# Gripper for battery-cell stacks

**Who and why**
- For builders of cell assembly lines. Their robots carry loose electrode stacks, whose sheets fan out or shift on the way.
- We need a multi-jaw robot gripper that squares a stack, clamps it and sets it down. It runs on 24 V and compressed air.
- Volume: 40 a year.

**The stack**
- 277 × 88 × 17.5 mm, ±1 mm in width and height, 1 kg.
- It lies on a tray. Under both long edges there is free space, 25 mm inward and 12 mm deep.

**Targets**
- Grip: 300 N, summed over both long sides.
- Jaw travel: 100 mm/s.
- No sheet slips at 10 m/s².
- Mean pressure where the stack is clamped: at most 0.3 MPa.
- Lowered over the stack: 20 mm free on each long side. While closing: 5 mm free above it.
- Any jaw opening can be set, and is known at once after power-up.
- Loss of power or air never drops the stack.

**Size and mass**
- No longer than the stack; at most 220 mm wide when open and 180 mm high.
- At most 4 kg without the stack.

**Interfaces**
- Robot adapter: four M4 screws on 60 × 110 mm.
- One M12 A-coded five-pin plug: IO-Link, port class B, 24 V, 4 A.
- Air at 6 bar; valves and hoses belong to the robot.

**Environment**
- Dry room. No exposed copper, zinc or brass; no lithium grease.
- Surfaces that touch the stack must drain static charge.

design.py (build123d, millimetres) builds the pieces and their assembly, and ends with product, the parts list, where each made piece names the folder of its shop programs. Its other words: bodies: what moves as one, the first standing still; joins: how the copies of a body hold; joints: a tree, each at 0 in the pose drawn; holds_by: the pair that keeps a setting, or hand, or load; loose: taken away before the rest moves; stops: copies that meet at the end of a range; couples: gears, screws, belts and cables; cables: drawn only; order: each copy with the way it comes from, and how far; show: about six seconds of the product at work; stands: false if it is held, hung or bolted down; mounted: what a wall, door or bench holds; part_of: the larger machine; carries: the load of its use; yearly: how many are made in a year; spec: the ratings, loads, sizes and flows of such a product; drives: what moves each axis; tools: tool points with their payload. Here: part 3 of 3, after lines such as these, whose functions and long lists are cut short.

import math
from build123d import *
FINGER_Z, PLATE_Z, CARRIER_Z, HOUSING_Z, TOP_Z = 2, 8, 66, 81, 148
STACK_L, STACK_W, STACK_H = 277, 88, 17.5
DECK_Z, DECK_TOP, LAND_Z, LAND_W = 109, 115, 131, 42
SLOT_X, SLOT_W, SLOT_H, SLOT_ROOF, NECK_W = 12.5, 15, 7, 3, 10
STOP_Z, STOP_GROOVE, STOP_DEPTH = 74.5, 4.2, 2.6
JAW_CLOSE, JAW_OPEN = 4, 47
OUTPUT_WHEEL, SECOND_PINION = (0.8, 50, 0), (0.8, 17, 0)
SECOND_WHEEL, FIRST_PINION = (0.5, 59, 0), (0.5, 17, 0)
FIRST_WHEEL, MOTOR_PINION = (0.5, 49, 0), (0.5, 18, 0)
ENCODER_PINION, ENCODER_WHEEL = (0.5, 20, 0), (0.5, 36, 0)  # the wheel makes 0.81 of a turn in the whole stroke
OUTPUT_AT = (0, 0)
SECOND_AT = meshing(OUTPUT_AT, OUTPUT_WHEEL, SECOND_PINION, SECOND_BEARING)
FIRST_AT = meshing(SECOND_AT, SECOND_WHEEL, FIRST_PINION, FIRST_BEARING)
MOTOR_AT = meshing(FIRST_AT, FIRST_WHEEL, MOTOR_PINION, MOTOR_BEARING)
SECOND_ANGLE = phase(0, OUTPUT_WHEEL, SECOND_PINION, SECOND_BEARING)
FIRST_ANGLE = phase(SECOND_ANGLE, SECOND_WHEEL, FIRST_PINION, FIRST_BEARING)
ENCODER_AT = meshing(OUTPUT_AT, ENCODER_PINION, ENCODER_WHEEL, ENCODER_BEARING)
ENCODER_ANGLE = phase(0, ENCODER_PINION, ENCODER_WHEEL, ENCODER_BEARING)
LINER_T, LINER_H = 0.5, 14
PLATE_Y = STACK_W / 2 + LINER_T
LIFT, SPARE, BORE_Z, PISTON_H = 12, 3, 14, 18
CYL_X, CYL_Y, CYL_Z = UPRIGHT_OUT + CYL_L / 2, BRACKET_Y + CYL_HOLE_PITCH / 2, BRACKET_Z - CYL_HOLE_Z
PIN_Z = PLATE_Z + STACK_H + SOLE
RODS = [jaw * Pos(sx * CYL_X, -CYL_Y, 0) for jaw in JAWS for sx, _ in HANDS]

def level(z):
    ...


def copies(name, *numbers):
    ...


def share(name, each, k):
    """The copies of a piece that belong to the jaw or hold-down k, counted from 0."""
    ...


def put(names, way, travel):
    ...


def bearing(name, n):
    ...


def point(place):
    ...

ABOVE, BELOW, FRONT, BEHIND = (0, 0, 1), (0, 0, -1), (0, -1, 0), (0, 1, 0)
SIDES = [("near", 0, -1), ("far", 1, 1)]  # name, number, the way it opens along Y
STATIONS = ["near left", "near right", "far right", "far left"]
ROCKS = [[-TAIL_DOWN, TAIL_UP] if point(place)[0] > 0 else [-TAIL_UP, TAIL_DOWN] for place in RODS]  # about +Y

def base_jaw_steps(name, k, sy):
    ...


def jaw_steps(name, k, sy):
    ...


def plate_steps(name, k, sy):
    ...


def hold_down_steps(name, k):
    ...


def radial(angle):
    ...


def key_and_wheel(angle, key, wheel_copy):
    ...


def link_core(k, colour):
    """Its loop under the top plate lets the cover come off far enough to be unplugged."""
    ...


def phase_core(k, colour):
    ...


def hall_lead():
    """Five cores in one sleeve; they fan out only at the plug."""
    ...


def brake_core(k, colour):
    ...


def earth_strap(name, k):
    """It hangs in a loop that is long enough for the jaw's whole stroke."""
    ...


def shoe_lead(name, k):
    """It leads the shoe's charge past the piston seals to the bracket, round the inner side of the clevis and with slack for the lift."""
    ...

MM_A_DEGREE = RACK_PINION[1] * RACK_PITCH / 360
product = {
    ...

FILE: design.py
    "joints": [
        *[{"name": f"{name} jaw", "type": "slide", "on": "frame", "moves": f"{name} jaw", "at": [-sy * SLOT_X, 0, STOP_Z], "axis": [0, sy, 0], "range": [-JAW_CLOSE, JAW_OPEN]} for name, _, sy in SIDES],
        *[{"name": name, "type": "hinge", "on": "frame", "moves": name, "at": [*at, DECK_Z], "axis": [0, 0, 1]}
          for name, at in (("output shaft", OUTPUT_AT), ("second shaft", SECOND_AT), ("first shaft", FIRST_AT), ("rotor", MOTOR_AT), ("encoder wheel", ENCODER_AT))],
        *[{"name": f"{name} lift", "type": "slide", "on": f"{name.split()[0]} jaw", "moves": f"{name} rod", "at": point(RODS[k] * level(CYL_Z)), "axis": [0, 0, 1], "range": [-SPARE, LIFT]} for k, name in enumerate(STATIONS)],
        *[{"name": f"{name} rock", "type": "hinge", "on": f"{name} rod", "moves": f"{name} shoe", "at": point(RODS[k] * level(PIN_Z)), "axis": [0, 1, 0], "range": ROCKS[k], "holds_by": "load"} for k, name in enumerate(STATIONS)],
        {"name": "stack", "type": "slide", "on": "frame", "moves": "stack", "at": [0, 0, PLATE_Z], "axis": [1, 0, 0], "range": [0, STACK_L], "loose": True},
    ],
    "stops": [
        *[{"joint": f"{name} jaw", "at": end, "between": [f"Base jaw-{k + 1}", f"Stop screw-{k + 1}"]} for name, k, _ in SIDES for end in (-JAW_CLOSE, JAW_OPEN)],
        *[{"joint": f"{name} lift", "at": end, "between": [f"Piston rod-{k + 1}", f"Cylinder-{k + 1}"]} for k, name in enumerate(STATIONS) for end in (-SPARE, LIFT)],
        *[{"joint": f"{name} rock", "at": end, "between": [f"Shoe-{k + 1}", f"Clevis-{k + 1}"]} for k, name in enumerate(STATIONS) for end in ROCKS[k]],
    ],
    "couples": [
        {"follows": "output shaft", "drive": "near jaw", "ratio": -1 / MM_A_DEGREE, "between": ["Output shaft-1", "Rack-1"]},
        {"follows": "far jaw", "drive": "output shaft", "ratio": -MM_A_DEGREE, "between": ["Rack-2", "Output shaft-1"]},
        {"follows": "encoder wheel", "drive": "output shaft", "ratio": -ENCODER_PINION[1] / ENCODER_WHEEL[1], "between": ["Magnet holder-1", "Encoder pinion-1"]},
        {"follows": "second shaft", "drive": "output shaft", "ratio": -OUTPUT_WHEEL[1] / SECOND_PINION[1], "between": ["Second shaft-1", "Output wheel-1"]},
        {"follows": "first shaft", "drive": "second shaft", "ratio": -SECOND_WHEEL[1] / FIRST_PINION[1], "between": ["First shaft-1", "Second wheel-1"]},
        {"follows": "rotor", "drive": "first shaft", "ratio": -FIRST_WHEEL[1] / MOTOR_PINION[1], "between": ["Motor shaft-1", "First wheel-1"]},
    ],
    # The controller ends their travel 1 mm short of the stop screws. With the power off, the brake's 0.14 N m holds 695 N at the racks, friction not counted.
    # Gears, racks and T-slots run in a thin film of lithium-free dry-room grease; the slots are greased again through the stop screws' holes.
    # Hold-downs: 6 bar on a 16 mm piston gives 121 N, or 104 N on the rod side.
    "drives": [
        {"joint": "near jaw", "by": ["Stator-1", "Rotor-1"], "rated": 300, "peak": 600, "speed": 100, "brake": True},
        *[{"joint": f"{name} lift", "by": [f"Cylinder-{k + 1}", f"Piston rod-{k + 1}"], "rated": 104, "peak": 120, "speed": 100} for k, name in enumerate(STATIONS)],
    ],
    "tools": [{"on": "Middle finger-1", "at": [0, -CYL_Y, PLATE_Z], "payload_kg": 1}],
    # Rails, from the cell's IO-Link master (port class B, 4 A) through the 4 A M12 plug; they share no copper:
    #   logic 24 V, 0.2 A, pins 1 and 3, for the transceiver; an isolated converter makes 3.3 V, 0.1 A of it for controller, encoder and Hall sensors, and an isolator passes the data
    #   actuator 24 V, 4 A, pins 2 and 5, fused at 5 A; it gives 2 A at the rated force and 3.8 A at most, since the bridge chops at 3.6 A
    # Link, nine cores of 0.34 mm2: two each for the actuator rail and its return (6 A), the logic rail and its return, IO-Link line, ready light and service button.
    # Motor: three half bridges of the DRV8952 (4 A) behind a blocking diode, 1.8 A rated and 3.6 A peak, by the motor lead. Its Hall sensors reach the controller by the Hall lead.
    # Brake: 0.2 A by the brake lead, fed ahead of that diode and switched by the fourth half bridge, so that the running motor can't hold it open.
    # Encoder: the MT6701 under the drive board, over the magnet of the encoder wheel; one angle stands for one place in the whole stroke.
    # Cylinders: 6 bar at their M5 ports, from a 5/3 valve with exhaust centre on the robot; valve, pilot check valves, fittings and hoses belong to its dress pack.
    # Stop button: it cuts both poles of the actuator rail, and the valve's coils. The brake closes; the controller senses the rail and stops the motor within 0.5 mm;
    #   the check valves keep the stack held until they are vented by hand. They don't halt a shoe on its way down: the air trapped above its piston drives it on, onto the stack or a hand. The side plates unscrew from outside to free what is caught.
    # An earth strap reaches each jaw, and a lead goes on from there to each shoe. The liners' adhesive conducts.
    "cables": [
        *[link_core(k, colour) for k, colour in enumerate(("white", "brown", "blue", "green", "grey", "black", "black", "red", "red"))],
        *[phase_core(k, colour) for k, colour in enumerate(("red", "yellow", "blue"))],
        hall_lead(),
        *[brake_core(k, colour) for k, colour in enumerate(("black", "white"))],
        *[earth_strap(name, k) for name, k, _ in SIDES],
        *[shoe_lead(name, k) for k, name in enumerate(STATIONS)],
    ],
    "order": [
        {"put": ["Guide base-1"]},
        *[step for side in SIDES for step in base_jaw_steps(*side)],
        put(copies("Dowel", 1, 2), ABOVE, 15), put(bearing("Gear", 1), ABOVE, 10), put(bearing("Gear", 2), ABOVE, 10),
        put("Output shaft-1", ABOVE, 30), put("Shaft seal-1", ABOVE, 45), put(bearing("Output", 1), ABOVE, 40), *key_and_wheel(0, "Long key-1", "Output wheel-1"),
        {"group": "second shaft", "steps": [{"put": ["Second shaft-1"]}, *key_and_wheel(SECOND_ANGLE, "Short key-1", "Second wheel-1")]}, put("@second shaft", ABOVE, 40),
        {"group": "first shaft", "steps": [{"put": ["First shaft-1"]}, *key_and_wheel(FIRST_ANGLE, "Short key-2", "First wheel-1")]}, put("@first shaft", ABOVE, 40),
        *[put(bearing("Gear", n), ABOVE, 15) for n in (3, 4, 5)],
        {"group": "encoder wheel", "steps": [{"put": ["Magnet holder-1"]}, put("Encoder magnet-1", ABOVE, 10)]},
        {"group": "housing", "steps": [
            {"put": ["Housing-1"]}, put("@encoder wheel", ABOVE, 45), put("Encoder clip-1", radial(ENCODER_ANGLE + 180), 8), put("Housing gasket-1", BELOW, 10)]},
        put("@housing", ABOVE, 50), put(share("Base screw", 4, 0), BELOW, 25),
        put("Stator-1", ABOVE, 40),
        {"group": "rotor", "steps": [{"put": ["Motor shaft-1"]}, put(bearing("Rotor", 1), ABOVE, 35), put("Rotor-1", ABOVE, 30), put(bearing("Rotor", 2), ABOVE, 15)]},
        put("@rotor", ABOVE, 50), put("Motor bridge-1", ABOVE, 25), put(share("Bridge screw", 4, 0), ABOVE, 30),
        put(["Brake body-1", "Brake disc-1"], ABOVE, 20), put(share("Brake screw", 3, 0), ABOVE, 20),
        put("Encoder pinion-1", ABOVE, 40), put(share("Spacer", 4, 0), ABOVE, 40),
        {"group": "drive board", "steps": [{"put": ["Drive board-1"]}, put([f"{name} socket-1" for name in ("Link", "Motor", "Brake", "Hall")], ABOVE, 10)]},
        put("@drive board", ABOVE, 30), put(share("Drive board screw", 4, 0), ABOVE, 30),
        {"group": "interface board", "steps": [{"put": ["Interface board-1"]}, put("Interface socket-1", BEHIND, 10)]},
        {"group": "cover", "steps": [
            {"put": ["Cover-1"]}, put(["Plug shell-1", "Plug insert-1", *share("Plug pin", 5, 0)], FRONT, 20), put("Plug nut-1", BEHIND, 15), put(share("Light pipe", 3, 0), FRONT, 15),
            put("Cap seal-1", FRONT, 10), put("Service cap-1", FRONT, 10), put("@interface board", BEHIND, 10), put(share("Interface board screw", 2, 0), BEHIND, 15)]},
        put("Cover gasket-1", FRONT, 10), put("@cover", FRONT, 25), put(share("Cover screw", 4, 0), FRONT, 10),
        put([*copies("Link plug", 1, 2), "Motor plug-1", "Brake plug-1", "Hall plug-1"], ABOVE, 35),
        put(copies("Dowel", 3, 4), ABOVE, 10), put("Housing gasket-2", ABOVE, 10), put("Top plate-1", ABOVE, 15), put(share("Tie screw", 4, 0), BELOW, 90),
        *[step for n, sx in ((1, 1), (2, -1)) for step in (put(f"Earth lug-{n}", (sx, 0, 0), 10), put(f"Earth screw-{n}", (sx, 0, 0), 10))],
        *[step for side in SIDES for step in jaw_steps(*side)],
        *[step for side in SIDES for step in plate_steps(*side)],
        *[step for k, name in enumerate(STATIONS) for step in hold_down_steps(name, k)],
        put("Cell stack-1", (1, 0, 0), STACK_L),
    ],
    "show": [
        {"move": {f"{name} lift": LIFT for name in STATIONS}, "seconds": 0.8},
        {"move": {"near jaw": 40}, "seconds": 1.6},
        {"light": True, "seconds": 0.4},
        {"move": {"near jaw": 0}, "seconds": 1.8},
        {"move": {f"{name} lift": 0 for name in STATIONS}, "seconds": 1.2},
    ],
    "carries": [{"on": [*share("End finger", 4, 0), *share("Middle finger", 2, 0)], "newtons": 500}],  # the stack, and four shoes at 6 bar
    "stands": False,
    "mounted": ["Top plate-1"],
    "part_of": "cell assembly robot",
    "spec": {
        "grams": 3390,
        "volts": 24,
        "watts": 50,
        "loads": [{"on": f"Side plate-{k + 1}", "newtons": 150, "way": [0, sy, 0], "at": [0, sy * PLATE_Y, PLATE_Z + LINER_H / 2]} for _, k, sy in SIDES],  # 300 N of grip
    },
}
